Hello,

We sell kits for walking robots about 30 cm tall, and we want our own compact serial robot servo for the joints. It turns to a commanded angle and holds it. We need 30,000 a year, made under contract. Kits sell on price, so a servo should cost us less than 15 dollars delivered.

At 7.4 V it must give 0.49 N·m at stall (1 kg at 50 mm), 0.16 N·m for as long as the robot stands, and 375°/s unloaded, or 60° in 0.16 s. The commanded range is 300°. It must know its angle at switch-on, before it moves. One of the link's screw holes may also carry 1 kg.

Our frame exists. Its plates lie on faces 22 mm apart and grip a 1.5 mm high pad on each. Measured from the output axis, the upper pad runs from 6.8 to 22.9 mm and the lower from 13.8 to 22.3 mm; beyond that the lower plate is cut away. Each long edge of a pad has three half-round notches, 1.4 mm wide and 2 mm apart, the middle one at 17.35 mm. The link is a U. One arm, with an 8 mm opening, is held by four 2 mm thread-forming screws on a 12 mm circle to a face 25.5 mm above the bottom face. The other turns on a coaxial pivot below, 5.7 mm across and 3.2 mm long.

Builders must be able to fit their own Futaba 25-tooth horns. Supply and commands (4.8 to 7.4 V) come through a three-wire J-type plug, and the moving link must never drag the lead.

Please stay within 40 mm length, 22 mm width, 35 mm over everything and 25 g. Expect carpet dust, but no water.

Any maker in this trade will do: one that turns, mills, die-casts, stamps, sinters and cuts gears, moulds plastics and rubber, populates boards, and buys in motors, bearings and fasteners.

Regards

The designer's answer:

**A narrow window for the ratio**

The worst load is 1 kg at 50 mm: 9.81 × 0.05 = 0.49 N·m. The speed, 375°/s, is 62.5 rpm. The price rules out a brushless motor, which needs three half-bridges and a rotor sensor, so I take a small brushed one, 12 mm across and 15 long. It gives 3.6 mN·m at stall on 0.8 A and turns at 14,000 rpm. Behind the bridge and with the train attached I count on 3.4 mN·m and 13,600 rpm.

With 0.92 efficiency per mesh, four meshes pass 0.72. The torque then needs at least 0.49 / (0.0034 × 0.72) = 200 to 1, and the speed allows at most 13,600 / 62.5 = 218. Three equal stages would need about 5.9 each. An 8-tooth pinion would then drive 47 teeth, and at module 0.5 that last wheel is 24 mm across, wider than the 22 mm allowed. Four stages of 8:29, 9:38, 8:29 and 8:29 give 201, and the last wheel shrinks to 15.25 mm.

**Fitting the train over and beside the motor**

The frame fixes the height: 22 mm between faces, plus the pads. The motor stands upright beside the output. Its rear bearing and tags reach into the hollow lower pad, and its front face is at 16 mm, measured from the bottom face. Between the deck above it and the roof of the upper pad there is 5.9 mm.

One pin for both the first and third gears would save a part. But a pin that meshes with the motor pinion stands 5.55 mm from the motor's axis, over a can of 6 mm radius. The last pinion could not go down past the can, and the faces alone would stack to 1.3 + 1.35 + 3.1 + 6.4 = 12.15 mm. So each compound gear has its own pin. The second wheel rises into the upper pad, and the output wheel sinks beside the motor. Overlapping wheels are at least 0.45 mm apart.

The first and third wheels share a level, which sets the motor 1.7 mm off the centreline. With the motor on the centreline and the first pin in the same direction from it, the first wheel would reach 10.1 mm sideways, and the inner wall is at 8.65. As placed, it clears the third wheel by about 0.35 mm.

**The output shaft and its angle**

At stall the last mesh carries 0.49 / 0.00725 = 68 N along the pitch circle, or 72 N along the tooth. A lower bearing under the wheel would be simple, but a 3 mm bush there would use up the 3.2 mm that the lead needs below the board. Instead a collar rises inside the cored wheel and holds a brass bush of 5 mm bore almost level with the teeth. It takes about 61 N, which over 5 × 2.9 mm is 4.2 MPa. A short flanged bush of 6 mm bore in the top cover, about 9 mm higher, steadies the horn.

The angle must be known at switch-on, so the sensor sits on the output. A magnetic encoder would work, but a potentiometer costs less, and its 333° track covers the range. It lies under the deck, and its 9 mm shaft passes up through the lower journal. The gear grips only the tip, by crush ribs, so the shaft can lean with the bearing play and carries no tooth force. A rib in the wheel meets a lug on the collar at 155° either way, 5° past the commanded range and still on the track.

**Teeth, centres and what to mould**

At 30,000 a year moulds pay, and moulded gears serve the price better than cut metal ones. The last stage has module 0.5 and a 6.4 mm face: 68 / (6.4 × 0.5) = 21 MPa before the tooth form factor. With that and the notch I estimate 77 to 90 MPa at the roots of the last two stages, still to be tested, against about 120 MPa for PBT-GF30 at room temperature and some 80 at 70 °C. Damp hardly weakens or swells PBT, so the output gear, the third wheel and the second gear use it. The first gear carries only about 0.011 N·m, but its small pinion also sees 8.4 / (1.35 × 0.3) = 21 MPa. It is drawn in the case's glass-filled nylon, which damp weakens, so its roots must still be worked out damp and warm. The motor pinion has 0.42 mm between bore and tooth root; a plastic press fit would creep loose there, so it is hobbed brass. Each moulded gear is filled through three gates, to keep it round.

The last pinion is hobbed from steel bar. In PBT, with a shear modulus of 3500 MPa and a section of 7.9 mm⁴, it would twist at stall by 68 × 2 × 6.4 / (2 × 3500 × 7.9) × 2 = 0.031 mm along its face. I estimate that this would put a local peak of 150 MPa on the top of the output wheel's teeth, above the material's strength. Steel costs more, but cuts the twist to 0.0014 mm. The wheel's teeth themselves give by about 0.008 mm, so the load at their top rises by only some 12%, to 1.12 × 90 = 101 MPa. The second gear's pinion is still PBT and twists by 25 × 1.6 × 3.1 / (2 × 3500 × 2.8) × 1.6 = 0.010 mm; its peak is yet to be worked out. The third wheel is pressed over the pinion's turned-down end, whose teeth drive it. Its closed top runs under the cover's boss, so it can't creep off. Reaming the pinion's bore saves 0.02 mm of play, which I leave for the run-out of that joint.

The case is PA6-GF30 in three layers. The motor and electronics enter the middle one from below and the gears from above; a two-part case would need a separate gear plate. In each moulding one half of the tool forms all the gear centres, so they don't depend on how the halves meet. A mesh loses continuous contact when its centres open by 0.45 modules, which is 0.135 mm in the first two stages. I therefore hold the pin positions within a 0.11 mm zone. Bores, journals and seats are cut steel-safe and sized after the first shots.

The hardened pins, 1, 1.2 and 1.5 mm, press lightly into blind seats in the decks. The cover's holes are 0.05 mm wider than the pins and hold them captive. At the worst of both parts' zones the centres differ by 0.11 mm, so the cover's cores must be matched to the middle case after the first shots. Stepped lips at both seams locate the covers and help to keep dust out. Four 1.6 × 20 screws clamp all three layers and form their own threads in the bottom cover.

**Getting the lead out past a moving link**

A lead from a long side would lie in the link's path. On the axis the link turns round the lead without dragging it, so the rear pivot is hollow. Three 1 mm cores side by side need 3 mm, and the bore is 3.5. Above it the cores turn over a rubber saddle, where they are cemented and pinched against the board. No lead turns with the output.

The board is 1 mm thick and lies under the potentiometer, whose legs solder straight into it. It is to carry the controller with its 3.3 V regulator, the bridge with a current shunt, and a thermistor beside the motor; these are not drawn. The firmware has to limit the current to 0.77 A, fold it back to 0.27 A after 2 s, and cut it at 70 °C. The winding is about 7.4 / 0.8 = 9.3 Ω, so holding heats it with 0.27² × 9.3 = 0.7 W, against 5.5 W at the limit.

**Putting it together**

The lower bush is pressed in first. The motor, with its pinion on, is glued in from below. The board follows with potentiometer and leads already soldered to it, and the motor leads are soldered to their tags; then comes the bottom cover with the lead threaded through. Pins, output gear, first, third and second gears go in from above, greased, the third with its wheel already pressed onto the pinion. The top cover, screws, horn and horn screw close it. The plug is fitted last, because it can't pass the pivot; a new lead therefore means a new plug. With the horn and the top cover off, three of the moulded gears lift out, and the output gear pulls off the potentiometer's shaft.

**Check against the brief**

- Stall torque, 0.49 N·m: not met warm. The motor gives 0.0034 × 201 × 0.72 = 0.49, with no reserve; if tests show less, it must be a stronger one. The output teeth, at about 101 MPa, stay under the 120 of cold PBT but not the 80 of warm, even before fatigue. The output wheel needs a material that is stronger warm, or a wider face. So, most likely, do the second gear's pinion and the third wheel, whose 77 MPa or more leaves hardly any room for the pinion's twist. All must pass at stall before release.
- Lasting torque, 0.16 N·m: to be tested for heat. 0.27 A gives 0.0036 × 0.27 / 0.8 × 201 × 0.72 = 0.18; the warm teeth's creep at 33 MPa is not worked out yet.
- Speed: to be tested at 7.4 V; 13,600 / 201 = 68 rpm, or 406°/s, is only 8% over 375, on an estimate. The motor must be bought to reach 12,600 rpm with the train. From rest, 60° in 0.16 s is to be tested: steady running alone takes 0.15 s.
- Range, 300°: met; stops at ±155°.
- Angle at switch-on: not met yet; the sensor is on the output, but the firmware still has to read it.
- 1 kg at a link hole: met. A 4 mm wide strip of the flange alone would see 9.8 × 2.2 / 1.3 = 17 MPa, against about 110 for damp PA6-GF30, and a sideways pull puts 9.8 × 13.2 / 9.2 = 14 N on the upper bush, or 2 MPa, half the lower one's pressure.
- Frame and link: met, if the link's screws are short enough. Pads and notches are as given, the faces are 22 mm apart, and the link's face is at 25.5 mm. The link's screws form their threads in 1.6 mm holes and must end less than 0.6 mm below the flange, or they touch the upper pad; the buyer has yet to confirm their length. The pivot is 5.7 mm at its root and, with draft, 5.64 at its tip.
- Builders' own horns: to be tested. The spline is the standard one, but such a horn must also take a 2 mm screw and clear the upper pad.
- Plug: met, a standard J type.
- Supply: not shown yet; 4.8 V leaves 1.5 V above the logic rail, but regulator and bridge are still to be laid out. Torque and speed hold only at 7.4 V.
- Commands: not met yet; the signal core is there and its circuit is outlined, but the board's parts are still to be laid out and the firmware is still to be written.
- Lead: met; it leaves on the axis.
- Size: met; 35.8 × 19.5 mm, and 31 over everything.
- Mass: met; 22 g against 25, which leaves 3 g for the board's undrawn parts.
- Dust: to be tested; there are lips but no seals.
- Cost: not costed. The brushed motor, potentiometer, moulded gears and self-threading screws serve it; the steel pinion adds to it. Parts, moulds, assembly and freight must be priced against 15 dollars before release.

Three more weaknesses stay open. There is no clutch, so a hard fall can strip teeth unless the robot's frame gives way first; if the buyer can't promise that, a clutch is needed. The fits are closer than a moulder's usual scatter: I estimate that tolerance and play open the second mesh by 0.13 of its 0.135 mm, and the third by all of its 0.18 mm, so the centre zone or the bores must be tightened. Lost motion at the horn is perhaps 1.8°, though the sensor sees it; I must ask the buyer how much the gait allows.

design.py (build123d, millimetres) builds the pieces and their assembly, and ends with product, the parts list, where each made piece names the folder of its shop programs. Its other words: bodies: what moves as one, the first standing still; joins: how the copies of a body hold; joints: a tree, each at 0 in the pose drawn; couples: gears, screws, belts and cables; cables: drawn only; order: each copy with the way it comes from, and how far; show: about six seconds of the product at work; stands: false if it is held, hung or bolted down; mounted: what a wall, door or bench holds; part_of: the larger machine; yearly: how many are made in a year; spec: the ratings, loads, sizes and flows of such a product; drives: what moves each axis; tools: tool points with their payload; tolerances: datums, sizes and fits that matter, by piece. Part 1 of 2:

FILE: design.py
"""Compact serial robot servo: three-layer case, four spur stages, potentiometer feedback, lead through the rear pivot."""
from math import acos, atan2, cos, degrees, dist, pi, radians, sin, tan

from build123d import *


# Case: X runs from the motor end, Z from the plain bottom face
LENGTH, WIDTH, CORNER_R = 35.8, 19.5, 2.5
BOTTOM_H, MIDDLE_H, TOP_H, PAD_H = 5, 12.4, 4.6, 1.5
LOWER_SEAM = BOTTOM_H
UPPER_SEAM = LOWER_SEAM + MIDDLE_H
TOP_FACE = UPPER_SEAM + TOP_H
EDGE_R, SEAM_BREAK = 0.3, 0.1
DRAFT, CORE_DRAFT = 1, 0.5
WALL, SKIN, DECK_T = 1.1, 0.8, 1  # side walls; roofs, floors and ribs; the deck under the output
INSIDE_R, ROOT_R = 0.4, 0.25  # upright corners and floor edges
ROOF = TOP_FACE - SKIN
PAD_ROOF, PAD_FLOOR = ROOF + PAD_H, SKIN - PAD_H
LIP_T, LIP_H, LIP_PLAY, LIP_END = 0.5, 0.6, 0.03, 4.7  # stepped lips at both seams
LEAD_IN, SEAT_PLAY = 0.2, 0.1

# Pads and notches, by which a frame grips the case
TOP_PAD_X, TOP_PAD_R = (3.9, 20), (0.8, 4)
BOTTOM_PAD_X, BOTTOM_PAD_R, NOSE_X, NOSE_R = (4.5, 13), 0.8, 7.3, 5.7
NOTCH_X, NOTCH_PITCH, NOTCH_COUNT, NOTCH_D = 9.45, 2, 3, 1.4
END_NOTCH_D, END_NOTCH_H = 2, 1.6
BOSS_D, BOSS_H = 5.7, 3.2
BOSS_BORE = 3.5

# Screws
SCREW_PITCH_X, SCREW_PITCH_Y = 32, 15.5
SCREW_HEAD_D, SCREW_HEAD_H = 2.5, 0.85
RECESS_D, RECESS_OPEN, RECESS_H = 2.9, 2.6, 0.9
SCREW_D, SCREW_L, SCREW_THREAD_L, SCREW_LEAD = 1.6, 20, 6, 0.5
SCREW_HOLE, SCREW_PILOT, PILOT_FLOOR = 1.8, 1.35, 0.6
POST_R, HEAD_POST_R = 1.9, 2.1
HORN_SCREW_HEAD_D, HORN_SCREW_HEAD_H = 4, 1.2
HORN_SCREW_D, HORN_SCREW_L, HORN_SCREW_LEAD, HORN_SCREW_HOLE, HORN_SCREW_PILOT = 2, 6, 0.6, 2.2, 1.7
SCREW_SEAT = TOP_FACE - RECESS_H
SCREWS = [((LENGTH + i * SCREW_PITCH_X) / 2, j * SCREW_PITCH_Y / 2) for i in (-1, 1) for j in (-1, 1)]

# Horn
FLANGE_D, FLANGE_T, FLANGE_Z = 15.8, 1.4, TOP_FACE + 2.1
HUB_D, HUB_EDGE_R, HUB_Z, HUB_TOP = 7.6, 0.5, TOP_FACE + 0.2, TOP_FACE + 4.6
INDEX_D, FLANGE_EDGE_R = 0.6, 0.15
HORN_HOLE_D, HORN_HOLE_CIRCLE, HORN_HOLES = 1.6, 12, 4
SPLINE_TEETH, SPLINE_D, SPLINE_ROOT_D, SPLINE_GRIP = 25, 5.9, 5.4, 0.03  # Futaba 25T spline, on which the horn is a tight push fit
SPLINE_TOP = HUB_TOP - 1.2

# Gear train, 201 to 1: module, pinion teeth, wheel teeth and backlash (in modules) of each stage from the motor on.
# Each mesh keeps a tooth in contact until its centres open by 0.45 modules
STAGES = [(0.3, 8, 29, 0.14), (0.3, 9, 38, 0.12), (0.4, 8, 29, 0.12), (0.5, 8, 29, 0.1)]
PRESSURE_ANGLE = 20
SHIFTS = [0.25, 0.35, 0.25, 0.25]  # in modules; pinions are shifted outward, wheels inward
TIP_CLEARANCE, ROOT_RISE = 0.2, 0.45  # in modules
PINION_CLEARANCES = [TIP_CLEARANCE, 0.3, 0.3, TIP_CLEARANCE]  # more room for the wheel's tips where the load pushes two gears together through their play
CENTRES = [module * (pinion + wheel) / 2 for module, pinion, wheel, _ in STAGES]
RATIOS = [wheel / pinion for _, pinion, wheel, _ in STAGES]
WHEEL_D = [module * (wheel + 2 - 2 * shift) for (module, _, wheel, _), shift in zip(STAGES, SHIFTS)]
FIRST_FACE, SECOND_FACE, THIRD_FACE, OUTPUT_FACE = 1.3, 1.35, 3.1, 6.4
WHEEL_GAP, SWEEP_GAP, TIP_GAP, END_PLAY, RUNNING_PLAY = 0.45, 0.3, 0.2, 0.2, 0.05
OUTPUT_X, MOTOR_X = 26.8, 7.3
MOTOR_Y = -1.7  # the motor stands aside, so that the first wheel runs beside the third
FIRST_BEARING, THIRD_BEARING = 94, 166.5  # the gear pins' directions from motor and output


def polar(radius, angle, centre=(0, 0)):
    return centre[0] + radius * cos(radians(angle)), centre[1] + radius * sin(radians(angle))


def bearing(start, end):
    return degrees(atan2(end[1] - start[1], end[0] - start[0]))


OUTPUT_AT, MOTOR_AT = (OUTPUT_X, 0), (MOTOR_X, MOTOR_Y)
FIRST_AT = polar(CENTRES[0], FIRST_BEARING, MOTOR_AT)
THIRD_AT = polar(CENTRES[3], THIRD_BEARING, OUTPUT_AT)
PIN_SPAN = dist(FIRST_AT, THIRD_AT)
PIN_ANGLE = degrees(acos((CENTRES[1] ** 2 + PIN_SPAN ** 2 - CENTRES[2] ** 2) / (2 * CENTRES[1] * PIN_SPAN)))
SECOND_AT = polar(CENTRES[1], bearing(FIRST_AT, THIRD_AT) - PIN_ANGLE, FIRST_AT)

# Motor
MOTOR_D, MOTOR_L, MOTOR_FACE = 12, 15, 16
MOTOR_NOSE_D, MOTOR_NOSE_H, MOTOR_TAIL_D, MOTOR_TAIL_H = 4, 0.6, 4.5, 0.8
MOTOR_SHAFT_D, MOTOR_SHAFT_L, MOTOR_END_PLAY, NOSE_PLAY = 1, 4, 0.15, 0.02
TAG_Y, TAG_W, TAG_T, TAG_L = 4.2, 1.2, 0.3, 1.3
ARMATURE_D, ARMATURE_L, AIR_GAP, COMMUTATOR_D, COMMUTATOR_L, MOTOR_END_T = 8, 9.5, 0.2, 2.4, 2.6, 1.2
PINION_L, PINION_BORE = 2, 0.985

# Decks and the heights of the wheels
HIGH_DECK, LOW_DECK = MOTOR_FACE + SKIN, 10
UNDER_DECK = LOW_DECK - DECK_T
CRADLE_BORE, CRADLE_R, CRADLE_Z, CRADLE_RIB_X = 12.4, 7.1, 6.5, (6.75, 7.7)
FIRST_Z, THIRD_Z = HIGH_DECK + 1.5, LOW_DECK + 0.2
THIRD_WHEEL_Z = HIGH_DECK + WHEEL_GAP
THIRD_TOP = THIRD_WHEEL_Z + THIRD_FACE
SECOND_WHEEL_Z = THIRD_TOP + WHEEL_GAP
GEARS_TOP = SECOND_WHEEL_Z + SECOND_FACE
OUTPUT_TOP = THIRD_WHEEL_Z - WHEEL_GAP
OUTPUT_Z = OUTPUT_TOP - OUTPUT_FACE
FIRST_HUB_D, SECOND_WEB_T, SECOND_WELL_D = 3.6, 0.85, 3.6
THIRD_HUB_D, THIRD_RIM_BORE, THIRD_WEB_T, THIRD_CAP_T = 6.3, 8, 1.5, 0.6
THIRD_SEAT_D, THIRD_GRIP = 4.6, 0.08  # the steel pinion's turned-down end, and the wheel's grip on its flanks (in modules)

# Gear pins: lightly pressed to the floors of blind holes in the decks, and captive in slip-fit holes of the top cover
FIRST_PIN_D, SECOND_PIN_D, PIN_L, PIN_Z, PIN_BOSS_D, FIRST_THRUST_D = 1, 1.2, 6.7, MOTOR_FACE + 0.35, 2.7, 1.9
MAIN_PIN_D, MAIN_PIN_L, MAIN_PIN_Z, MAIN_PIN_BOSS_D = 1.5, 14, 8.3, 3.3
PIN_GRIP, PIN_PLAY, BORE_PLAY, PIN_BOSS_RELIEF, PIN_BREAK = 0.01, 0.05, 0.04, 0.3, 0.05
CENTRE_ZONE, OUTPUT_ZONE = 0.11, 0.12
SEAT_BAND, JOURNAL_BAND, BORE_BAND, REAMED_BAND = [-0.05, 0.05], [-0.06, 0.02], [-0.02, 0.06], [0, 0.02]

# Output shaft. The lower bush stands inside the wheel, takes most of the tooth force and has less play than the potentiometer.
# The wheel's shoulder rests on that bush; a pull on the horn brings its rim against an open ring under the roof
RIM_BORE, WEB_T, STOP_ROOM_H, SHOULDER_D = 10.6, 1.5, 3.6, 6.4
SHOULDER_Z = OUTPUT_Z + STOP_ROOM_H - SWEEP_GAP
LOWER_BUSH_BORE, LOWER_BUSH_D, LOWER_BUSH_L, LOWER_PLAY, JOURNAL_L = 5, 6.2, 3, 0.04, 2.9
BUSH_BORE, BUSH_D, BUSH_L, BUSH_FLANGE_D, BUSH_FLANGE_T, BUSH_PLAY = 6, 7, 1.1, 7.6, 0.3, 0.05
LOWER_BUSH_Z, BUSH_Z = SHOULDER_Z - LOWER_BUSH_L, TOP_FACE - BUSH_L
BUSH_GRIP, COLLAR_D, COLLAR_TOP = 0.06, 7.9, SHOULDER_Z - SEAT_PLAY
THRUST_RADII, THRUST_ANGLE = (5.4, 6.3), 264
STOP_RADII, STOP_LUG_ANGLE, STOP_RIB_ANGLE = (4.15, 5.1), 28, 22  # they meet at 155 degrees either way
TRAVEL = 300

# Potentiometer: centred by its boss in the collar, keyed by crush ribs and clamped between deck and board.
# The output gear grips only the last millimetre of its long shaft, which is free to lean with the gear's play
POT_W, POT_H, POT_R, POT_POCKET_H, POT_PLAY = 9, 4, 0.6, 1.8, 0.3
POT_BOSS_D, POT_BOSS_H, PILOT_PLAY = 5, 1.2, 0.04
POT_SHAFT_D, POT_FLAT, POT_SHAFT_L, SOCKET_ROOM = 3, 0.9, 9, 0.3
POT_LEG_X, POT_LEG_PITCH, POT_LEG_W, POT_LEG_T, POT_LEG_L, POT_HOLE = 3.9, 2.5, 0.7, 0.3, 1.8, 1
RIB_R, RIB_L, RIB_GRIP, POCKET_RIB_PITCH, FLAT_RIB_PITCH = 0.3, 1.7, 0.05, 6, 1.6

# Control board: the case screws pinch it on the crush tips of two ledges and of four props under the potentiometer
BOARD_T, BOARD_X, BOARD_GAP, BOARD_R, BOARD_PINCH = 1, 13.6, 0.2, 0.5, 0.03
BOARD_Z = UNDER_DECK - POT_H - BOARD_T
LEDGE_X, LEDGE_REACH, PROP_D, PROP_PITCH = 15.5, 1.1, 1.6, (4.8, 8)
CRUSH_TIP, CRUSH_TIP_D = 0.3, (0.7, 0.4)
WIRE_HOLE, CORE_PAD_AT, CORE_PAD_PITCH, MOTOR_PAD_AT, MOTOR_PAD_PITCH = 0.6, (20.6, 7), 2, (14.8, 0.4), 2.6

# Lead and plug
CORE_D, RIBBON_ANGLE = 1, 45
MOTOR_LEAD_D = 0.7
# The lead turns over the grommet's saddle, is cemented there, and is pinched against the board as the case closes
GROMMET_X, GROMMET_W, GROMMET_R, GROMMET_SQUEEZE = (-5.6, 2.8), 5.6, 1.2, 0.4
GROMMET_H = BOARD_Z - SKIN + GROMMET_SQUEEZE
GROMMET_SEAT_H, GROMMET_GRIP, GROOVE_W, GROOVE_GAP = 1.2, 0.1, 3.1, 0.75
PLUG_L, PLUG_W, PLUG_T, PLUG_PITCH, PLUG_KEY = 14, 7.9, 2.6, 2.54, 0.8  # Futaba J servo plug
PLUG_CELL, CONTACT_W, CONTACT_L, PLUG_MOUTH, HEADER_PIN = 1.7, 1.6, 11, 1, 0.64
PLUG_X, LIFT = 16, 32
CORE_PADS = [(CORE_PAD_AT[0] + k * CORE_PAD_PITCH, CORE_PAD_AT[1]) for k in (-1, 0, 1)]  # ground, supply, signal
MOTOR_PADS = [(MOTOR_PAD_AT[0], MOTOR_PAD_AT[1] + side * MOTOR_PAD_PITCH / 2) for side in (-1, 1)]
POT_PADS = [(OUTPUT_X + POT_LEG_X, k * POT_LEG_PITCH) for k in (-1, 0, 1)]

UP = (Align.CENTER, Align.CENTER, Align.MIN)
DOWN = (Align.CENTER, Align.CENTER, Align.MAX)


def drafted(plan, start, end, angle=DRAFT, end_r=0):
    """The plan drawn from height start to height end, its walls leaning in, its far edges rounded by end_r."""
    with BuildPart() as prism:
        base = Plane((0, 0, start), z_dir=(0, 0, end - start))
        extrude(plan.moved(Pos(0, 0, start)), amount=abs(end - start), dir=base.z_dir)
        draft(prism.faces().filter_by(Axis.Z, reverse=True), base, angle)
        if end_r:
            fillet(at_height(prism.edges(), end), end_r)
    return prism.part


def at_height(shapes, z):
    return shapes.filter_by(Plane.XY).filter_by_position(Axis.Z, z - 0.01, z + 0.01)


def disc(diameter, centre=(0, 0)):
    with BuildSketch() as plan:
        with Locations(centre):
            Circle(diameter / 2)
    return plan.sketch


def outline(inset=0):
    with BuildSketch() as plan:
        with Locations((LENGTH / 2, 0)):
            RectangleRounded(LENGTH - 2 * inset, WIDTH - 2 * inset, CORNER_R - inset)
    return plan.sketch


def room(post_r, inset=WALL, corner_r=INSIDE_R):
    """The plan inside the walls, less the four screw posts."""
    with BuildSketch() as plan:
        with Locations((LENGTH / 2, 0)):
            Rectangle(LENGTH - 2 * inset, WIDTH - 2 * inset)
            with GridLocations(LENGTH, WIDTH, 2, 2):
                RectangleRounded(LENGTH - SCREW_PITCH_X + 2 * post_r, WIDTH - SCREW_PITCH_Y + 2 * post_r, post_r, mode=Mode.SUBTRACT)
        on_walls = [v for v in plan.vertices() if min(v.X, LENGTH - v.X, WIDTH / 2 - abs(v.Y)) < inset + 0.01]
        fillet(on_walls, corner_r)
    return plan.sketch


def lip_plan(play=0, inward=0):
    """Four lips along the walls, between the screw posts."""
    outside, end = WALL - LIP_T - play, LIP_END - 5 * play
    thickness = LIP_T + play + inward
    with BuildSketch() as plan:
        with Locations((LENGTH / 2, 0)):
            with GridLocations(0, WIDTH - 2 * outside - thickness, 1, 2):
                Rectangle(LENGTH - 2 * end, thickness)
            with GridLocations(LENGTH - 2 * outside - thickness, 0, 2, 1):
                Rectangle(thickness, WIDTH - 2 * end)
    return plan.sketch


def top_pad_plan(half_width, inset=0):
    left, right = TOP_PAD_X[0] + inset, TOP_PAD_X[1] - inset
    with BuildSketch() as plan:
        with Locations(((left + right) / 2, 0)):
            Rectangle(right - left, 2 * half_width)
        fillet(plan.vertices().group_by(Axis.X)[0], max(TOP_PAD_R[0] - inset, INSIDE_R))
        fillet(plan.vertices().group_by(Axis.X)[-1], TOP_PAD_R[1] - inset)
    return plan.sketch


def bottom_pad_plan(half_width, inset=0):
    left, right = BOTTOM_PAD_X[0] + inset, BOTTOM_PAD_X[1] - inset
    with BuildSketch() as plan:
        with Locations((NOSE_X, 0)):
            Circle(NOSE_R - inset)
        split(bisect_by=Plane.YZ.offset(NOSE_X), keep=Keep.BOTTOM)
        with Locations(((left + right) / 2, 0)):
            RectangleRounded(right - left, 2 * half_width, max(BOTTOM_PAD_R - inset, INSIDE_R))
    return plan.sketch


def notch_plan(half_width):
    """Three half-round notches in each long edge of a pad."""
    with BuildSketch() as plan:
        with Locations((NOTCH_X, 0)):
            with GridLocations(NOTCH_PITCH, 2 * half_width + NOTCH_D, NOTCH_COUNT, 2):
                SlotOverall(2.2 * NOTCH_D, NOTCH_D, rotation=90)
    return plan.sketch


def end_notch_plan(grow=0):
    with BuildSketch() as plan:
        with Locations((LENGTH, 0)):
            SlotOverall(1.2 * END_NOTCH_D + 2 * grow, END_NOTCH_D + 2 * grow)
        if grow:
            add(outline(WALL - LEAD_IN), mode=Mode.INTERSECT)
    return plan.sketch


def cradle_plan(radius, rib_x):
    """The motor's end of the case: half a ring, tied to both side walls."""
    with BuildSketch() as plan:
        with Locations(MOTOR_AT):
            Circle(radius)
        Rectangle(rib_x, WIDTH, align=(Align.MIN, Align.CENTER))
    return plan.sketch


def ledge_plan():
    with BuildSketch() as plan:
        with Locations(*[(LEDGE_X, side * (WIDTH / 2 - WALL - (LEDGE_REACH - LEAD_IN) / 2)) for side in (-1, 1)]):
            Rectangle(SKIN, LEDGE_REACH + LEAD_IN)
    return plan.sketch


def grommet_plan(grow=0):
    with BuildSketch() as plan:
        with Locations((sum(GROMMET_X) / 2, 0)):
            RectangleRounded(GROMMET_X[1] - GROMMET_X[0] + 2 * grow, GROMMET_W + 2 * grow, GROMMET_R + grow)
    return plan.sketch


def sector(inner_r, outer_r, angle, direction):
    with BuildSketch() as plan:
        with BuildLine():
            inner = CenterArc((0, 0), inner_r, direction - angle / 2, angle)
            outer = CenterArc((0, 0), outer_r, direction - angle / 2, angle)
            Line(inner @ 0, outer @ 0)
            Line(inner @ 1, outer @ 1)
        make_face()
    return plan.sketch


def teeth(module, count, shift, backlash, clearance):
    """Involute teeth with fully rounded roots; one tooth points along +X."""
    pitch_r = module * count / 2
    tip_r, root_r = pitch_r + (1 + shift) * module, pitch_r - (1 - shift + clearance) * module
    base_r = pitch_r * cos(radians(PRESSURE_ANGLE))
    involute = lambda r: degrees(tan(acos(base_r / r)) - acos(base_r / r))
    half_tooth = degrees((pi / 2 + 2 * shift * tan(radians(PRESSURE_ANGLE)) - backlash / 2) / count) + involute(pitch_r)
    foot_r = max(base_r, root_r + ROOT_RISE * module)
    radii = [foot_r + (tip_r - foot_r) * (k / 4) ** 1.5 for k in range(5)]
    flank = [(r, half_tooth - involute(r)) for r in radii]
    step, edges = 360 / count, []
    for middle in (k * step for k in range(count)):
        rising = [polar(r, middle - a) for r, a in flank]
        falling = [polar(r, middle + a) for r, a in reversed(flank)]
        next_foot = polar(foot_r, middle + step - flank[0][1])
        edges += [Spline(rising), ThreePointArc(rising[-1], polar(tip_r, middle), falling[0]),
                  Spline(falling), ThreePointArc(falling[-1], polar(root_r, middle + step / 2), next_foot)]
    with BuildSketch() as plan:
        make_face(edges)
    return plan.sketch


def pinion_teeth(stage):
    module, count, _, backlash = STAGES[stage]
    return teeth(module, count, SHIFTS[stage], backlash, PINION_CLEARANCES[stage])


def wheel_teeth(stage):
    module, _, count, backlash = STAGES[stage]
    return teeth(module, count, -SHIFTS[stage], backlash, TIP_CLEARANCE)


def spline_plan(grip=0):
    step = 360 / SPLINE_TEETH
    corners = [(SPLINE_ROOT_D, -0.39), (SPLINE_D, -0.14), (SPLINE_D, 0.14), (SPLINE_ROOT_D, 0.39)]
    with BuildSketch() as plan:
        Polygon(*[polar((d - grip) / 2, (k + share) * step) for k in range(SPLINE_TEETH) for d, share in corners], align=None)
    return plan.sketch


def flatted(play=0):
    """The section of the potentiometer's shaft."""
    with BuildSketch() as plan:
        Circle((POT_SHAFT_D + play) / 2)
        split(bisect_by=Plane.YZ.offset(POT_FLAT + play / 2), keep=Keep.BOTTOM)
    return plan.sketch


def mouth(diameter, size=LEAD_IN):
    """The lead-in of a hole that opens upward at z = 0."""
    with BuildPart() as cone:
        Cone(diameter / 2 - size, diameter / 2 + size, 2 * size, align=DOWN)
    return cone.part


def pin_boss(diameter, at, start, end):
    """A gear's thrust boss, its edge relieved for the tips of the next wheel."""
    with BuildPart() as boss:
        add(drafted(disc(diameter, at), start, end))
        chamfer(at_height(boss.edges(), end), PIN_BOSS_RELIEF)
    return boss.part


def crush_rib():
    """A round rib that hangs from z = 0, with a tapered lead-in at its free end."""
    with BuildPart() as rib:
        Cylinder(RIB_R, RIB_L, align=DOWN)
        chamfer(rib.edges().group_by(Axis.Z)[0], LEAD_IN)
    return rib.part


def crush_tip():
    with BuildPart() as tip:
        Cone(CRUSH_TIP_D[0] / 2, CRUSH_TIP_D[1] / 2, CRUSH_TIP + BOARD_PINCH, align=UP)
    return tip.part


def prop():
    """A post that stands on the bottom cover's floor and ends in a crush tip."""
    with BuildPart() as post:
        add(drafted(disc(PROP_D), SKIN, BOARD_Z - CRUSH_TIP))
        with Locations((0, 0, BOARD_Z - CRUSH_TIP)):
            add(crush_tip())
    return post.part


def make_top_cover():
    pad_half = WIDTH / 2 - (TOP_H - 2 * EDGE_R) * tan(radians(DRAFT))
    with BuildPart() as cover:
        add(drafted(outline(), UPPER_SEAM, TOP_FACE))
        fillet(cover.edges().group_by(Axis.Z)[-1], EDGE_R)
        add(drafted(top_pad_plan(pad_half), TOP_FACE - 2 * EDGE_R, TOP_FACE + PAD_H))
        fillet(cover.edges().group_by(Axis.Z)[-1], SEAM_BREAK)
        with Locations((0, 0, TOP_FACE)):
            add(extrude(notch_plan(pad_half), amount=PAD_H, mode=Mode.PRIVATE), mode=Mode.SUBTRACT)
        # Gear chamber, which rises into the pad and is relieved round the first wheel
        add(drafted(room(HEAD_POST_R), UPPER_SEAM, ROOF, end_r=ROOT_R), mode=Mode.SUBTRACT)
        add(drafted(top_pad_plan(WIDTH / 2 - NOTCH_D / 2 - SKIN, SKIN), ROOF, PAD_ROOF, end_r=ROOT_R), mode=Mode.SUBTRACT)
        add(drafted(disc(WHEEL_D[0] + 2 * SWEEP_GAP, FIRST_AT), UPPER_SEAM, FIRST_Z + FIRST_FACE + WHEEL_GAP), mode=Mode.SUBTRACT)
        extrude(lip_plan(LIP_PLAY, LEAD_IN).moved(Pos(0, 0, UPPER_SEAM)), amount=LIP_H + SEAT_PLAY, mode=Mode.SUBTRACT)
        # End notch and the wall behind it
        add(drafted(end_notch_plan(SKIN), ROOF, TOP_FACE - END_NOTCH_H - SKIN))
        extrude(end_notch_plan().moved(Pos(0, 0, TOP_FACE)), amount=-END_NOTCH_H, mode=Mode.SUBTRACT)
        # Corner recesses and screw holes
        with BuildSketch(Plane.XY.offset(SCREW_SEAT)):
            with Locations(*SCREWS):
                Circle(RECESS_D / 2)
            with Locations((LENGTH / 2, 0)):
                with GridLocations(LENGTH, WIDTH, 2, 2):
                    Rectangle(2 * RECESS_OPEN, 2 * RECESS_OPEN)
        extrude(amount=RECESS_H, mode=Mode.SUBTRACT)
        with Locations(*[(*at, UPPER_SEAM) for at in SCREWS]):
            Cylinder(SCREW_HOLE / 2, TOP_H, align=UP, mode=Mode.SUBTRACT)
        # Upper seats of the gear pins; the main pin's is relieved for the second wheel and tied to the pad's end wall
        second_face, third_face = SECOND_WHEEL_Z + SECOND_WEB_T + END_PLAY, THIRD_TOP + END_PLAY
        add(drafted(disc(FIRST_THRUST_D, FIRST_AT), PAD_ROOF, GEARS_TOP + END_PLAY))
        add(pin_boss(PIN_BOSS_D, SECOND_AT, PAD_ROOF, second_face))
        add(drafted(disc(MAIN_PIN_BOSS_D, THIRD_AT) - disc(WHEEL_D[1] + 2 * TIP_GAP, SECOND_AT), PAD_ROOF, third_face))
        with BuildSketch(Plane.XY.offset(ROOF)):
            with Locations(THIRD_AT):
                Rectangle(TOP_PAD_X[1] - SKIN / 2 - THIRD_AT[0], MAIN_PIN_D + SKIN, align=(Align.MIN, Align.CENTER))
        extrude(amount=PAD_ROOF - ROOF)
        for at, pin_d, face, end in ((FIRST_AT, FIRST_PIN_D, GEARS_TOP + END_PLAY, PIN_Z + PIN_L), (SECOND_AT, SECOND_PIN_D, second_face, PIN_Z + PIN_L),
                                     (THIRD_AT, MAIN_PIN_D, third_face, MAIN_PIN_Z + MAIN_PIN_L)):
            with Locations((*at, face)):
                Cylinder((pin_d + PIN_PLAY) / 2, end - face + SEAT_PLAY, align=UP, mode=Mode.SUBTRACT)
                add(mouth(pin_d, LEAD_IN / 2), rotation=(180, 0, 0), mode=Mode.SUBTRACT)
        # Thrust ring for the output wheel, open toward the third wheel
        with Locations(OUTPUT_AT):
            add(drafted(sector(*THRUST_RADII, THRUST_ANGLE, THIRD_BEARING - 180), ROOF, OUTPUT_TOP + END_PLAY, CORE_DRAFT))
        # Seat of the output bush, whose flange lies flush under the horn
        add(drafted(disc(BUSH_D + 2 * WALL, OUTPUT_AT), ROOF, BUSH_Z))
        with Locations((*OUTPUT_AT, TOP_FACE)):
            Cylinder((BUSH_D - BUSH_GRIP) / 2, BUSH_L, align=DOWN, mode=Mode.SUBTRACT)
            Cylinder((BUSH_FLANGE_D + SEAT_PLAY) / 2, BUSH_FLANGE_T, align=DOWN, mode=Mode.SUBTRACT)
    return cover.part


def make_middle_case():
    with BuildPart() as case:
        add(drafted(outline(), UPPER_SEAM, LOWER_SEAM, CORE_DRAFT))
        chamfer(case.edges().group_by(Axis.Z)[0] + case.edges().group_by(Axis.Z)[-1], SEAM_BREAK)
        # Gear well above the deck and electronics room below it
        add(drafted(room(POST_R), UPPER_SEAM, LOW_DECK, CORE_DRAFT, ROOT_R), mode=Mode.SUBTRACT)
        add(drafted(room(POST_R), LOWER_SEAM, UNDER_DECK, CORE_DRAFT, ROOT_R), mode=Mode.SUBTRACT)
        # Motor cradle under the high deck
        cradle = cradle_plan(CRADLE_R, CRADLE_RIB_X[1]) & outline(WALL / 2)
        add(drafted(cradle, LOW_DECK, HIGH_DECK, CORE_DRAFT))
        add(drafted(cradle, UNDER_DECK, CRADLE_Z, CORE_DRAFT))
        add(drafted(cradle_plan(CRADLE_BORE / 2, CRADLE_RIB_X[0]) & room(POST_R), LOWER_SEAM, MOTOR_FACE, CORE_DRAFT), mode=Mode.SUBTRACT)
        with Locations((*MOTOR_AT, MOTOR_FACE)):
            Cylinder((MOTOR_NOSE_D + NOSE_PLAY) / 2, SKIN, align=UP, mode=Mode.SUBTRACT)
            add(mouth(MOTOR_NOSE_D), rotation=(180, 0, 0), mode=Mode.SUBTRACT)
        # Blind seats of the gear pins
        add(pin_boss(PIN_BOSS_D, FIRST_AT, HIGH_DECK, FIRST_Z))
        add(pin_boss(PIN_BOSS_D, SECOND_AT, HIGH_DECK, THIRD_WHEEL_Z))
        add(drafted(disc(MAIN_PIN_D + 2 * SKIN, THIRD_AT), LOW_DECK, THIRD_Z))
        add(drafted(disc(MAIN_PIN_D + 2 * SKIN, THIRD_AT), UNDER_DECK, MAIN_PIN_Z - SKIN))
        for at, pin_d, face, end in ((FIRST_AT, FIRST_PIN_D, FIRST_Z, PIN_Z), (SECOND_AT, SECOND_PIN_D, THIRD_WHEEL_Z, PIN_Z),
                                     (THIRD_AT, MAIN_PIN_D, THIRD_Z, MAIN_PIN_Z)):
            with Locations((*at, face)):
                Cylinder((pin_d - PIN_GRIP) / 2, face - end, align=DOWN, mode=Mode.SUBTRACT)
                add(mouth(pin_d, PIN_BREAK), mode=Mode.SUBTRACT)
        # Collar, and along it the lug that stops the output gear just beyond its range
        add(drafted(disc(COLLAR_D, OUTPUT_AT), LOW_DECK, COLLAR_TOP, CORE_DRAFT))
        with Locations(OUTPUT_AT):
            add(drafted(sector(COLLAR_D / 2 - LEAD_IN, STOP_RADII[1], STOP_LUG_ANGLE, 0), LOW_DECK, COLLAR_TOP, CORE_DRAFT))
        # One stepped bore seats the lower bush and centres the potentiometer
        with Locations((*OUTPUT_AT, COLLAR_TOP)):
            Cylinder((LOWER_BUSH_D - BUSH_GRIP) / 2, COLLAR_TOP - LOWER_BUSH_Z, align=DOWN, mode=Mode.SUBTRACT)
            Cylinder((POT_BOSS_D + PILOT_PLAY) / 2, COLLAR_TOP - UNDER_DECK, align=DOWN, mode=Mode.SUBTRACT)
            add(mouth(LOWER_BUSH_D, LEAD_IN / 2), mode=Mode.SUBTRACT)
        with Locations((*OUTPUT_AT, UNDER_DECK)):
            add(mouth(POT_BOSS_D), rotation=(180, 0, 0), mode=Mode.SUBTRACT)
        # Square pocket that keys the potentiometer between four crush ribs
        with BuildSketch(Plane.XY.offset(UNDER_DECK)):
            with Locations(OUTPUT_AT):
                RectangleRounded(POT_W + POT_PLAY + 2 * SKIN, POT_W + POT_PLAY + 2 * SKIN, INSIDE_R + SKIN)
                RectangleRounded(POT_W + POT_PLAY, POT_W + POT_PLAY, INSIDE_R, mode=Mode.SUBTRACT)
        extrude(amount=-POT_POCKET_H)
        chamfer(at_height(case.faces(), UNDER_DECK - POT_POCKET_H)[0].inner_wires()[0].edges(), LEAD_IN)
        with Locations((*OUTPUT_AT, UNDER_DECK)):
            with GridLocations(POT_W + 2 * (RIB_R - RIB_GRIP), POCKET_RIB_PITCH, 2, 2):
                add(crush_rib())
        # Ledges for the board's free end
        for ledge in ledge_plan().faces():
            add(drafted(ledge, UNDER_DECK, BOARD_Z + BOARD_T, CORE_DRAFT))
        # Lips and screw holes
        extrude(lip_plan().moved(Pos(0, 0, UPPER_SEAM)), amount=LIP_H)
        extrude(lip_plan().moved(Pos(0, 0, LOWER_SEAM)), amount=-LIP_H)
        rims = at_height(case.edges(), UPPER_SEAM + LIP_H) + at_height(case.edges(), LOWER_SEAM - LIP_H)
        chamfer([e for e in rims if min(e.center().X, LENGTH - e.center().X, WIDTH / 2 - abs(e.center().Y)) < WALL - LIP_T + 0.01], LEAD_IN)
        with Locations(*[(*at, LOWER_SEAM) for at in SCREWS]):
            Cylinder(SCREW_HOLE / 2, MIDDLE_H, align=UP, mode=Mode.SUBTRACT)
    return case.part


def make_bottom_cover():
    pad_half = WIDTH / 2 - (BOTTOM_H - 2 * EDGE_R) * tan(radians(DRAFT))
    with BuildPart() as cover:
        add(drafted(outline(), LOWER_SEAM, 0))
        fillet(cover.edges().group_by(Axis.Z)[0], EDGE_R)
        add(drafted(bottom_pad_plan(pad_half), 2 * EDGE_R, -PAD_H))
        fillet(cover.edges().group_by(Axis.Z)[0], SEAM_BREAK)
        extrude(notch_plan(pad_half), amount=-PAD_H, mode=Mode.SUBTRACT)
        # Rear pivot
        add(drafted(disc(BOSS_D, OUTPUT_AT), 0, -BOSS_H, CORE_DRAFT))
        fillet(cover.edges().group_by(Axis.Z)[0], LEAD_IN)
        # Inside; the hollow pad takes the motor's tail and tags
        add(drafted(room(POST_R), LOWER_SEAM, SKIN, end_r=ROOT_R), mode=Mode.SUBTRACT)
        add(drafted(bottom_pad_plan(WIDTH / 2 - NOTCH_D / 2 - SKIN, SKIN), SKIN, PAD_FLOOR), mode=Mode.SUBTRACT)
        extrude(lip_plan(LIP_PLAY, LEAD_IN).moved(Pos(0, 0, LOWER_SEAM)), amount=-LIP_H - SEAT_PLAY, mode=Mode.SUBTRACT)
        # End notch and the wall behind it
        add(drafted(end_notch_plan(SKIN), SKIN, END_NOTCH_H + SKIN))
        extrude(end_notch_plan(), amount=END_NOTCH_H, mode=Mode.SUBTRACT)
        # Ledges and props that press board and potentiometer home
        for ledge in ledge_plan().faces():
            add(drafted(ledge, SKIN, BOARD_Z - CRUSH_TIP, CORE_DRAFT))
        with Locations((LEDGE_X, 0, BOARD_Z - CRUSH_TIP)):
            with GridLocations(0, WIDTH - 2 * WALL - LEDGE_REACH - BOARD_GAP, 1, 2):
                add(crush_tip())
        with Locations((*OUTPUT_AT, 0)):
            with GridLocations(*PROP_PITCH, 2, 2):
                add(prop())
        # Way for the lead, with the grommet's seat
        with BuildSketch(Plane.XY.offset(SKIN)):
            with Locations(OUTPUT_AT):
                add(grommet_plan(SKIN - GROMMET_GRIP))
                add(grommet_plan(-GROMMET_GRIP), mode=Mode.SUBTRACT)
        extrude(amount=GROMMET_SEAT_H)
        add(drafted(disc(BOSS_BORE + RUNNING_PLAY, OUTPUT_AT), -BOSS_H, SKIN, CORE_DRAFT), mode=Mode.SUBTRACT)
        with Locations((*OUTPUT_AT, -BOSS_H)):
            add(mouth(BOSS_BORE), rotation=(180, 0, 0), mode=Mode.SUBTRACT)
        # Pilot holes, in which the case screws form their threads
        with Locations(*[(*at, LOWER_SEAM) for at in SCREWS]):
            Cylinder(SCREW_PILOT / 2, LOWER_SEAM - PILOT_FLOOR, align=DOWN, mode=Mode.SUBTRACT)
            add(mouth(SCREW_PILOT), mode=Mode.SUBTRACT)
    return cover.part


def make_horn():
    with BuildPart() as horn:
        Cylinder(HUB_D / 2, HUB_TOP - HUB_Z, align=UP)
        fillet(horn.edges().group_by(Axis.Z)[-1], HUB_EDGE_R)
        with Locations((0, 0, FLANGE_Z - HUB_Z)):
            Cylinder(FLANGE_D / 2, FLANGE_T, align=UP)
        fillet(horn.edges().filter_by(GeomType.CIRCLE).group_by(SortBy.RADIUS)[-1], FLANGE_EDGE_R)
        fillet([e for e in at_height(horn.edges(), FLANGE_Z - HUB_Z) if abs(e.radius - HUB_D / 2) < 0.01], ROOT_R)
        with BuildSketch(Plane.XY.offset(FLANGE_Z - HUB_Z)):
            with Locations((FLANGE_D / 2, 0)):
                Circle(INDEX_D / 2)
            with PolarLocations(HORN_HOLE_CIRCLE / 2, HORN_HOLES):
                Circle(HORN_HOLE_D / 2)
        extrude(amount=FLANGE_T, mode=Mode.SUBTRACT)
        extrude(spline_plan(SPLINE_GRIP), amount=SPLINE_TOP - HUB_Z, mode=Mode.SUBTRACT)  # Futaba 25T socket
        add(mouth(SPLINE_ROOT_D, 2 * LEAD_IN), rotation=(180, 0, 0), mode=Mode.SUBTRACT)
        Cylinder(HORN_SCREW_HOLE / 2, HUB_TOP - HUB_Z, align=UP, mode=Mode.SUBTRACT)
    return horn.part


def make_output_gear():
    shoulder, journal_top, top = SHOULDER_Z - OUTPUT_Z, TOP_FACE + END_PLAY - OUTPUT_Z, SPLINE_TOP - OUTPUT_Z
    web_top, neck, socket_top = STOP_ROOM_H + WEB_T, BUSH_Z - END_PLAY - OUTPUT_Z, UNDER_DECK + POT_SHAFT_L + SOCKET_ROOM - OUTPUT_Z
    journal_r = (BUSH_BORE - BUSH_PLAY) / 2
    with BuildPart() as gear:
        extrude(wheel_teeth(3), amount=OUTPUT_FACE)
        # Cored on both sides of the web; the collar reaches up into the lower side
        add(drafted(disc(RIM_BORE), 0, STOP_ROOM_H, CORE_DRAFT, ROOT_R), mode=Mode.SUBTRACT)
        add(drafted(disc(RIM_BORE), OUTPUT_FACE, web_top, CORE_DRAFT), mode=Mode.SUBTRACT)
        # Shaft, drafted up to the upper journal
        with Locations((0, 0, web_top)):
            Cone(journal_r + (neck - web_top) * tan(radians(CORE_DRAFT)), journal_r, neck - web_top, align=UP)
        fillet(at_height(gear.edges(), web_top), ROOT_R)
        with Locations((0, 0, neck)):
            Cylinder(journal_r, journal_top - neck, align=UP)
        # Stop rib, joined to rim and web
        add(drafted(sector(STOP_RADII[0], RIM_BORE / 2 + LEAD_IN, STOP_RIB_ANGLE, 180), STOP_ROOM_H + LEAD_IN, 0, CORE_DRAFT))
        # Thrust shoulder and lower journal
        with Locations((0, 0, shoulder)):
            Cylinder(SHOULDER_D / 2, SWEEP_GAP, align=UP)
            Cylinder((LOWER_BUSH_BORE - LOWER_PLAY) / 2, JOURNAL_L, align=DOWN)
        chamfer(at_height(gear.edges(), shoulder - JOURNAL_L), LEAD_IN)
        # Futaba 25T spline, with its lead-in
        extrude(spline_plan().moved(Pos(0, 0, journal_top)), amount=top - journal_top)
        with BuildSketch(Plane.XZ):
            Polygon((SPLINE_D / 2 - 1.5 * LEAD_IN, top), (SPLINE_D / 2 + LEAD_IN, top - 2.5 * LEAD_IN), (SPLINE_D / 2 + LEAD_IN, top), align=None)
        revolve(axis=Axis.Z, mode=Mode.SUBTRACT)
        # Socket for the potentiometer's shaft, with two crush ribs on the flat and one opposite; pilot hole for the horn screw
        add(drafted(flatted(POT_PLAY), shoulder - JOURNAL_L, socket_top, CORE_DRAFT), mode=Mode.SUBTRACT)
        on_flat = [(POT_FLAT + RIB_R - RIB_GRIP, side * FLAT_RIB_PITCH / 2) for side in (-1, 1)]
        with Locations((0, 0, socket_top)):
            with Locations(*on_flat, (RIB_GRIP - RIB_R - POT_SHAFT_D / 2, 0)):
                add(crush_rib())
        with Locations((0, 0, top)):
            Cylinder(HORN_SCREW_PILOT / 2, top - socket_top, align=DOWN, mode=Mode.SUBTRACT)
            add(mouth(HORN_SCREW_PILOT), mode=Mode.SUBTRACT)
    return gear.part


def bore(pin_d, length):
    """A gear's running bore, with a lead-in at its lower end."""
    with BuildPart() as pin:
        Cylinder((pin_d + BORE_PLAY) / 2, length, align=UP)
        add(mouth(pin_d + BORE_PLAY, LEAD_IN / 2), rotation=(180, 0, 0))
    return pin.part


def make_first_gear():
    with BuildPart() as gear:
        extrude(wheel_teeth(0), amount=FIRST_FACE)
        Cylinder(FIRST_HUB_D / 2, SECOND_WHEEL_Z - WHEEL_GAP - FIRST_Z, align=UP)
        extrude(pinion_teeth(1), amount=GEARS_TOP - FIRST_Z)
        add(bore(FIRST_PIN_D, GEARS_TOP - FIRST_Z), mode=Mode.SUBTRACT)
    return gear.part


def make_second_gear():
    wheel, top = SECOND_WHEEL_Z - THIRD_WHEEL_Z, GEARS_TOP - THIRD_WHEEL_Z
    with BuildPart() as gear:
        extrude(pinion_teeth(2), amount=wheel)
        extrude(wheel_teeth(1).moved(Pos(0, 0, wheel)), amount=SECOND_FACE)
        # Well for the boss that holds the pin's upper end
        add(drafted(disc(SECOND_WELL_D), top, wheel + SECOND_WEB_T, end_r=ROOT_R), mode=Mode.SUBTRACT)
        add(bore(SECOND_PIN_D, top), mode=Mode.SUBTRACT)
    return gear.part


def make_third_gear():  # the moulded wheel, pressed down to the shoulder of its steel pinion
    module, count, _, backlash = STAGES[3]
    with BuildPart() as socket:  # grips the pinion's flanks and meets its roots, clear of its tips
        extrude(teeth(module, count, SHIFTS[3], backlash + THIRD_GRIP, TIP_CLEARANCE), amount=THIRD_FACE - THIRD_CAP_T)
        Cylinder((THIRD_SEAT_D + SEAT_PLAY) / 2, THIRD_FACE, align=UP, mode=Mode.INTERSECT)
    with BuildPart() as gear:
        extrude(wheel_teeth(2), amount=THIRD_FACE)
        # Cored out between hub and rim
        with BuildSketch(Plane.XY.offset(THIRD_FACE)):
            Circle(THIRD_RIM_BORE / 2)
            Circle(THIRD_HUB_D / 2, mode=Mode.SUBTRACT)
        extrude(amount=THIRD_WEB_T - THIRD_FACE, mode=Mode.SUBTRACT)
        fillet(at_height(gear.edges(), THIRD_WEB_T), ROOT_R)
        # Socket, and a hole that clears the pin
        add(socket.part, mode=Mode.SUBTRACT)
        Cylinder((MAIN_PIN_D + 2 * SEAT_PLAY) / 2, THIRD_FACE, align=UP, mode=Mode.SUBTRACT)
    return gear.part


def make_third_pinion():
    shoulder, length = THIRD_WHEEL_Z - THIRD_Z, THIRD_TOP - THIRD_CAP_T - SEAT_PLAY - THIRD_Z
    with BuildPart() as pinion:
        extrude(pinion_teeth(3), amount=length)
        # Turned down where the wheel sits
        with BuildSketch(Plane.XY.offset(shoulder)):
            Circle(THIRD_HUB_D / 2)
            Circle(THIRD_SEAT_D / 2, mode=Mode.SUBTRACT)
        extrude(amount=length - shoulder, mode=Mode.SUBTRACT)
        add(bore(MAIN_PIN_D, length), mode=Mode.SUBTRACT)
    return pinion.part


def make_motor_pinion():
    with BuildPart() as pinion:
        extrude(pinion_teeth(0), amount=PINION_L)
        Cylinder(PINION_BORE / 2, PINION_L, align=UP, mode=Mode.SUBTRACT)
        add(mouth(PINION_BORE, LEAD_IN / 2), rotation=(180, 0, 0), mode=Mode.SUBTRACT)
    return pinion.part


def make_output_bush():  # pressed into the top cover from outside, and captive under the horn
    with BuildPart() as bush:
        Cylinder(BUSH_D / 2, BUSH_L, align=UP)
        chamfer(bush.edges().group_by(Axis.Z)[0], LEAD_IN / 2)
        with Locations((0, 0, BUSH_L)):
            Cylinder(BUSH_FLANGE_D / 2, BUSH_FLANGE_T, align=DOWN)
        Cylinder(BUSH_BORE / 2, BUSH_L, align=UP, mode=Mode.SUBTRACT)
        add(mouth(BUSH_BORE, LEAD_IN / 2), rotation=(180, 0, 0), mode=Mode.SUBTRACT)
    return bush.part


def make_lower_bush():  # pressed down to the step in the collar
    with BuildPart() as bush:
        Cylinder(LOWER_BUSH_D / 2, LOWER_BUSH_L, align=UP)
        chamfer(bush.edges().group_by(Axis.Z)[0], 1.5 * LEAD_IN)
        Cylinder(LOWER_BUSH_BORE / 2, LOWER_BUSH_L, align=UP, mode=Mode.SUBTRACT)
        with Locations((0, 0, LOWER_BUSH_L)):
            add(mouth(LOWER_BUSH_BORE, LEAD_IN / 2), mode=Mode.SUBTRACT)
    return bush.part


def make_grommet():
    saddle = BOARD_Z - SKIN - GROOVE_GAP
    with BuildPart() as grommet:
        extrude(grommet_plan(), amount=GROMMET_H)
        chamfer(grommet.edges().group_by(Axis.Z)[0], 1.5 * LEAD_IN)
        # Slot over the rear pivot, saddle, and the groove that the board closes
        with BuildSketch(Plane.XZ):
            with BuildLine():
                crest = (-GROOVE_GAP / 2 - saddle, saddle)
                Polyline(crest, (GROMMET_X[0], saddle), (GROMMET_X[0], GROMMET_H), (GROOVE_GAP / 2, GROMMET_H), (GROOVE_GAP / 2, 0), (-GROOVE_GAP / 2, 0))
                TangentArc((-GROOVE_GAP / 2, 0), crest, tangent=(0, 1))
            make_face()
        extrude(amount=GROOVE_W / 2, both=True, mode=Mode.SUBTRACT)
    return grommet.part


def board_plan():
    with BuildSketch() as plan:
        add(room(POST_R + BOARD_GAP, WALL + BOARD_GAP, BOARD_R))
        split(bisect_by=Plane.YZ.offset(BOARD_X))
        fillet(plan.vertices().group_by(Axis.X)[0], BOARD_R)
    return plan.sketch


def make_control_board():
    with BuildPart() as board:
        extrude(board_plan(), amount=BOARD_T)
        with Locations(*CORE_PADS, *MOTOR_PADS):
            Cylinder(WIRE_HOLE / 2, BOARD_T, align=UP, mode=Mode.SUBTRACT)
        with Locations(*POT_PADS):
            Cylinder(POT_HOLE / 2, BOARD_T, align=UP, mode=Mode.SUBTRACT)
    return board.part


def make_motor():
    with BuildPart() as can:
        Cylinder(MOTOR_D / 2, MOTOR_L, align=DOWN)
        fillet(can.edges().filter_by(GeomType.CIRCLE), INSIDE_R)
        Cylinder(MOTOR_NOSE_D / 2, MOTOR_NOSE_H, align=UP)
        with Locations((0, 0, -MOTOR_L)):
            Cylinder(MOTOR_TAIL_D / 2, MOTOR_TAIL_H, align=DOWN)
            with GridLocations(0, 2 * TAG_Y, 1, 2):
                Box(TAG_W, TAG_T, TAG_L, align=DOWN)
        with Locations((0, 0, -MOTOR_END_T)):
            Cylinder(ARMATURE_D / 2 + AIR_GAP, MOTOR_L - 2 * MOTOR_END_T, align=DOWN, mode=Mode.SUBTRACT)
        with Locations((0, 0, MOTOR_NOSE_H)):
            Cylinder((MOTOR_SHAFT_D + RUNNING_PLAY) / 2, MOTOR_L + MOTOR_NOSE_H + MOTOR_END_PLAY, align=DOWN, mode=Mode.SUBTRACT)
    return can.part


def make_motor_rotor():  # the moving part of the bought motor
    with BuildPart() as rotor:
        with BuildSketch(Plane.XY.offset(-MOTOR_END_T - 2 * AIR_GAP)):  # three wound poles
            Circle(ARMATURE_D / 2)
            with PolarLocations(ARMATURE_D / 2, 3):
                SlotOverall(ARMATURE_D / 2, MOTOR_SHAFT_D, mode=Mode.SUBTRACT)
        extrude(amount=-ARMATURE_L)
        with Locations((0, 0, -MOTOR_END_T - MOTOR_END_PLAY)):
            Cylinder(COMMUTATOR_D / 2, ARMATURE_L + COMMUTATOR_L + 2 * AIR_GAP, align=DOWN)
        with Locations((0, 0, MOTOR_SHAFT_L)):
            Cylinder(MOTOR_SHAFT_D / 2, MOTOR_L + MOTOR_SHAFT_L, align=DOWN)
        chamfer(rotor.edges().group_by(Axis.Z)[-1], LEAD_IN / 2)
    return rotor.part


def make_potentiometer():
    with BuildPart() as body:
        with BuildSketch():
            RectangleRounded(POT_W, POT_W, POT_R)
        extrude(amount=-POT_H)
        Cylinder(POT_BOSS_D / 2, POT_BOSS_H, align=UP)
        chamfer(body.edges().group_by(Axis.Z)[-1], LEAD_IN)
        with Locations((0, 0, POT_BOSS_H)):
            Cylinder((POT_SHAFT_D + RUNNING_PLAY) / 2, POT_BOSS_H + POT_H - SKIN, align=DOWN, mode=Mode.SUBTRACT)
        with Locations((POT_LEG_X, 0, -POT_H)):
            with GridLocations(0, POT_LEG_PITCH, 1, 3):
                Box(POT_LEG_T, POT_LEG_W, POT_LEG_L, align=DOWN)
    return body.part


def make_potentiometer_shaft():
    with BuildPart() as shaft:
        with Locations((0, 0, POT_SHAFT_L)):
            Cylinder(POT_SHAFT_D / 2, POT_SHAFT_L + POT_H - SKIN - RUNNING_PLAY, align=DOWN)
        chamfer(shaft.edges().group_by(Axis.Z)[-1], 1.5 * LEAD_IN)
        with Locations((POT_FLAT, 0, POT_BOSS_H)):
            Box(POT_SHAFT_D, POT_SHAFT_D, POT_SHAFT_L, align=(Align.MIN, Align.CENTER, Align.MIN), mode=Mode.SUBTRACT)
    return shaft.part


def pin(diameter, length):
    with BuildPart() as dowel:
        Cylinder(diameter / 2, length, align=UP)
        chamfer(dowel.edges().filter_by(GeomType.CIRCLE), PIN_BREAK)
    return dowel.part


def make_gear_pin():
    return pin(FIRST_PIN_D, PIN_L)


def make_second_gear_pin():
    return pin(SECOND_PIN_D, PIN_L)


def make_main_gear_pin():
    return pin(MAIN_PIN_D, MAIN_PIN_L)


def pan_screw(diameter, length, head_d, head_h, rim):
    """A thread-forming screw with a cross recess; its head is domed above the share rim of its height."""
    with BuildPart() as screw:
        with BuildSketch(Plane.XZ):
            with BuildLine():
                Polyline((head_d / 2, rim * head_h), (head_d / 2, 0), (diameter / 2, 0), (diameter / 2, 0.2 * diameter - length),
                         (0.3 * diameter, -length), (0, -length), (0, head_h), (head_d / 8, head_h))
                Bezier((head_d / 8, head_h), (head_d / 2, head_h), (head_d / 2, rim * head_h))
            make_face()
        revolve(axis=Axis.Z)
        for plane in (Plane.XZ, Plane.YZ):
            with BuildSketch(plane):
                Polygon((-0.1 * head_d, 0.1 * head_h), (0.1 * head_d, 0.1 * head_h), (0.3 * head_d, head_h), (-0.3 * head_d, head_h), align=None)
            extrude(amount=0.07 * head_d, both=True, mode=Mode.SUBTRACT)
    return screw.part

def make_case_screw():
    return pan_screw(SCREW_D, SCREW_L, SCREW_HEAD_D, SCREW_HEAD_H, rim=0.15)


def make_horn_screw():
    return pan_screw(HORN_SCREW_D, HORN_SCREW_L, HORN_SCREW_HEAD_D, HORN_SCREW_HEAD_H, rim=0.4)


def make_plug():  # Futaba J servo plug, keyed by the rib on its signal side
    rear = (Align.MAX, Align.CENTER, Align.CENTER)
    with BuildPart() as plug:
        Box(PLUG_L, PLUG_W, PLUG_T, align=rear)
        chamfer(plug.edges().group_by(Axis.X)[0], 1.5 * LEAD_IN)
        with Locations((-PLUG_L / 4, (PLUG_W + PLUG_KEY) / 2, (PLUG_KEY - PLUG_T) / 2)):
            Box(0.7 * PLUG_L, PLUG_KEY, PLUG_KEY, align=rear)
        with GridLocations(0, PLUG_PITCH, 1, 3):
            Box(PLUG_L - PLUG_MOUTH, PLUG_CELL, PLUG_CELL, align=rear, mode=Mode.SUBTRACT)
            Box(PLUG_L, PLUG_MOUTH, PLUG_MOUTH, align=rear, mode=Mode.SUBTRACT)
            with Locations((-PLUG_L / 2, 0, PLUG_T / 2)):  # latch windows
                Box(PLUG_L / 4, PLUG_CELL, PLUG_T / 2, align=rear, mode=Mode.SUBTRACT)
    return plug.part


def make_plug_contact():  # crimp socket for a square header pin
    front = (Align.MIN, Align.CENTER, Align.CENTER)
    with BuildPart() as contact:
        Box(CONTACT_L, CONTACT_W, CONTACT_W, align=front)
        Box(CONTACT_L / 2, HEADER_PIN, HEADER_PIN, align=front, mode=Mode.SUBTRACT)
    return contact.part


def in_mesh(stage, pinion_at, wheel_at, wheel_turn):
    """The turn that lays a pinion's teeth into the gaps of its wheel."""
    _, pinion, wheel, _ = STAGES[stage]
    line = bearing(wheel_at, pinion_at)
    return (line + 180 + ((line - wheel_turn) * wheel - 180) / pinion) % (360 / pinion)


THIRD_TURN = in_mesh(3, THIRD_AT, OUTPUT_AT, 0)
SECOND_TURN = in_mesh(2, SECOND_AT, THIRD_AT, THIRD_TURN)
FIRST_TURN = in_mesh(1, FIRST_AT, SECOND_AT, SECOND_TURN)
MOTOR_TURN = in_mesh(0, MOTOR_AT, FIRST_AT, FIRST_TURN)
CONTACT_X = PLUG_X - PLUG_L + PLUG_MOUTH


def spot(at, z):
    return [at[0], at[1], LIFT + z]


def core_way(k):
    """One core of the lead: from its pad in a slack loop to the grommet, over the saddle, and down the axis to its contact in the plug."""
    ribbon, down = polar(k * CORE_D, RIBBON_ANGLE, OUTPUT_AT), [0, 0, -1]
    pad, groove_z = CORE_PADS[k + 1], BOARD_Z - CORE_D / 2
    loop = (CORE_PADS[0][0] + (k - 1) * CORE_D, (pad[1] + k * CORE_D) / 2)
    return [["case", spot(pad, BOARD_Z), [-0.3, -0.4, -1]], ["case", spot(loop, SKIN + CORE_D), [0, -1, 0]],
            ["case", spot((OUTPUT_X + GROMMET_X[0], k * CORE_D), groove_z), [1, 0, 0]],
            ["case", spot((OUTPUT_X - groove_z + SKIN, k * CORE_D), groove_z), [1, 0, 0]], ["case", spot((OUTPUT_X, k * CORE_D), SKIN), down],
            ["case", spot(ribbon, -BOSS_H), down], ["case", [*ribbon, LIFT / 4], down],
            ["case", [PLUG_X, k * PLUG_PITCH, PLUG_T / 2], [-1, 0, 0]], ["case", [CONTACT_X + CONTACT_L, k * PLUG_PITCH, PLUG_T / 2], [-1, 0, 0]]]


def motor_way(side):
    """One motor lead, from its tag out of the hollow pad, round the can and up into the board."""
    pad = MOTOR_PADS[side > 0]
    return [["case", spot((MOTOR_X + TAG_W / 2, MOTOR_Y + side * TAG_Y), 0.2), [0.8, side * 0.6, 0]],
            ["case", spot((BOTTOM_PAD_X[1] - SKIN, MOTOR_Y + side * (MOTOR_D / 2 - LEAD_IN)), SKIN + MOTOR_LEAD_D), [1, -side * 0.2, 0.2]],
            ["case", spot(pad, BOARD_Z), [0, -side * 0.4, 1]]]


if __name__ == "__main__":
    case_screw, plug_contact = make_case_screw(), make_plug_contact()
    assembly = Compound(children=[
        Location((0, 0, LIFT)) * make_middle_case(),  # Middle case-1
        Location((0, 0, LIFT)) * make_top_cover(),  # Top cover-1
        Location((0, 0, LIFT)) * make_bottom_cover(),  # Bottom cover-1
        *[Location(spot(at, SCREW_SEAT)) * case_screw for at in SCREWS],  # Case screw
        Location(spot(MOTOR_AT, MOTOR_FACE)) * make_motor(),  # Motor-1
        Location(spot(MOTOR_AT, MOTOR_FACE)) * make_motor_rotor(),  # Motor rotor-1
        Location(spot(MOTOR_AT, MOTOR_FACE + MOTOR_SHAFT_L - PINION_L), (0, 0, MOTOR_TURN)) * make_motor_pinion(),  # Motor pinion-1
        Location(spot(FIRST_AT, PIN_Z)) * make_gear_pin(),  # Gear pin-1
        Location(spot(SECOND_AT, PIN_Z)) * make_second_gear_pin(),  # Second gear pin-1
        Location(spot(THIRD_AT, MAIN_PIN_Z)) * make_main_gear_pin(),  # Main gear pin-1
        Location(spot(FIRST_AT, FIRST_Z), (0, 0, FIRST_TURN)) * make_first_gear(),  # First gear-1
        Location(spot(SECOND_AT, THIRD_WHEEL_Z), (0, 0, SECOND_TURN)) * make_second_gear(),  # Second gear-1
        Location(spot(THIRD_AT, THIRD_WHEEL_Z), (0, 0, THIRD_TURN)) * make_third_gear(),  # Third gear-1
        Location(spot(THIRD_AT, THIRD_Z), (0, 0, THIRD_TURN)) * make_third_pinion(),  # Third pinion-1
        Location(spot(OUTPUT_AT, OUTPUT_Z)) * make_output_gear(),  # Output gear-1
        Location(spot(OUTPUT_AT, BUSH_Z)) * make_output_bush(),  # Output bush-1
        Location(spot(OUTPUT_AT, LOWER_BUSH_Z)) * make_lower_bush(),  # Lower bush-1
        Location(spot(OUTPUT_AT, HUB_Z)) * make_horn(),  # Horn-1
        Location(spot(OUTPUT_AT, HUB_TOP)) * make_horn_screw(),  # Horn screw-1
        Location(spot(OUTPUT_AT, UNDER_DECK)) * make_potentiometer(),  # Potentiometer-1
        Location(spot(OUTPUT_AT, UNDER_DECK)) * make_potentiometer_shaft(),  # Potentiometer shaft-1
        Location((0, 0, LIFT + BOARD_Z)) * make_control_board(),  # Control board-1
        Location(spot(OUTPUT_AT, SKIN)) * make_grommet(),  # Grommet-1
        Location((PLUG_X, 0, PLUG_T / 2)) * make_plug(),  # Plug-1
        *[Location((CONTACT_X, k * PLUG_PITCH, PLUG_T / 2)) * plug_contact for k in (-1, 0, 1)],  # Plug contact
    ])

MOTOR = "brushed DC motor 12 x 15, shaft 1, 7.4 V, 14000 rpm, 3.6 mN m and 0.8 A at stall"
POTENTIOMETER = "servo potentiometer 9 mm, 5k linear, 333 deg track, turns without stops, D shaft 3 x 9"
PLUG = "servo plug, Futaba J type, 3 crimp contacts at 2.54, 3 A"
ABOVE, BELOW, Z_AXIS = [0, 0, 1], [0, 0, -1], [0, 0, 1]
ON_SEAM = [LENGTH / 2, WIDTH / 2 - LIP_T / 2 - SEAM_BREAK, UPPER_SEAM]
ON_JOURNALS = [[(LOWER_BUSH_BORE - LOWER_PLAY) / 2, 0, SHOULDER_Z - JOURNAL_L / 2 - OUTPUT_Z], [(BUSH_BORE - BUSH_PLAY) / 2, 0, ROOF - OUTPUT_Z]]

product = {
    "name": "Compact serial robot servo",
    "yearly": 30000,
    "pieces": {
        "Middle case": {"folder": "middle_case", "material": "PA6-GF30", "finish": "#202027 plastic"},
        "Top cover": {"folder": "top_cover", "material": "PA6-GF30", "finish": "#222224 plastic"},
        "Bottom cover": {"folder": "bottom_cover", "material": "PA6-GF30", "finish": "#222224 plastic"},
        "Horn": {"folder": "horn", "material": "PA6-GF30", "finish": "#1a1a1c plastic"},
        "Output gear": {"folder": "output_gear", "material": "PBT-GF30", "finish": "#303033 plastic"},
        "Third gear": {"folder": "third_gear", "material": "PBT-GF30", "finish": "#55555a plastic"},
        "Third pinion": {"folder": "third_pinion", "material": "steel 1215", "finish": "blackened steel"},
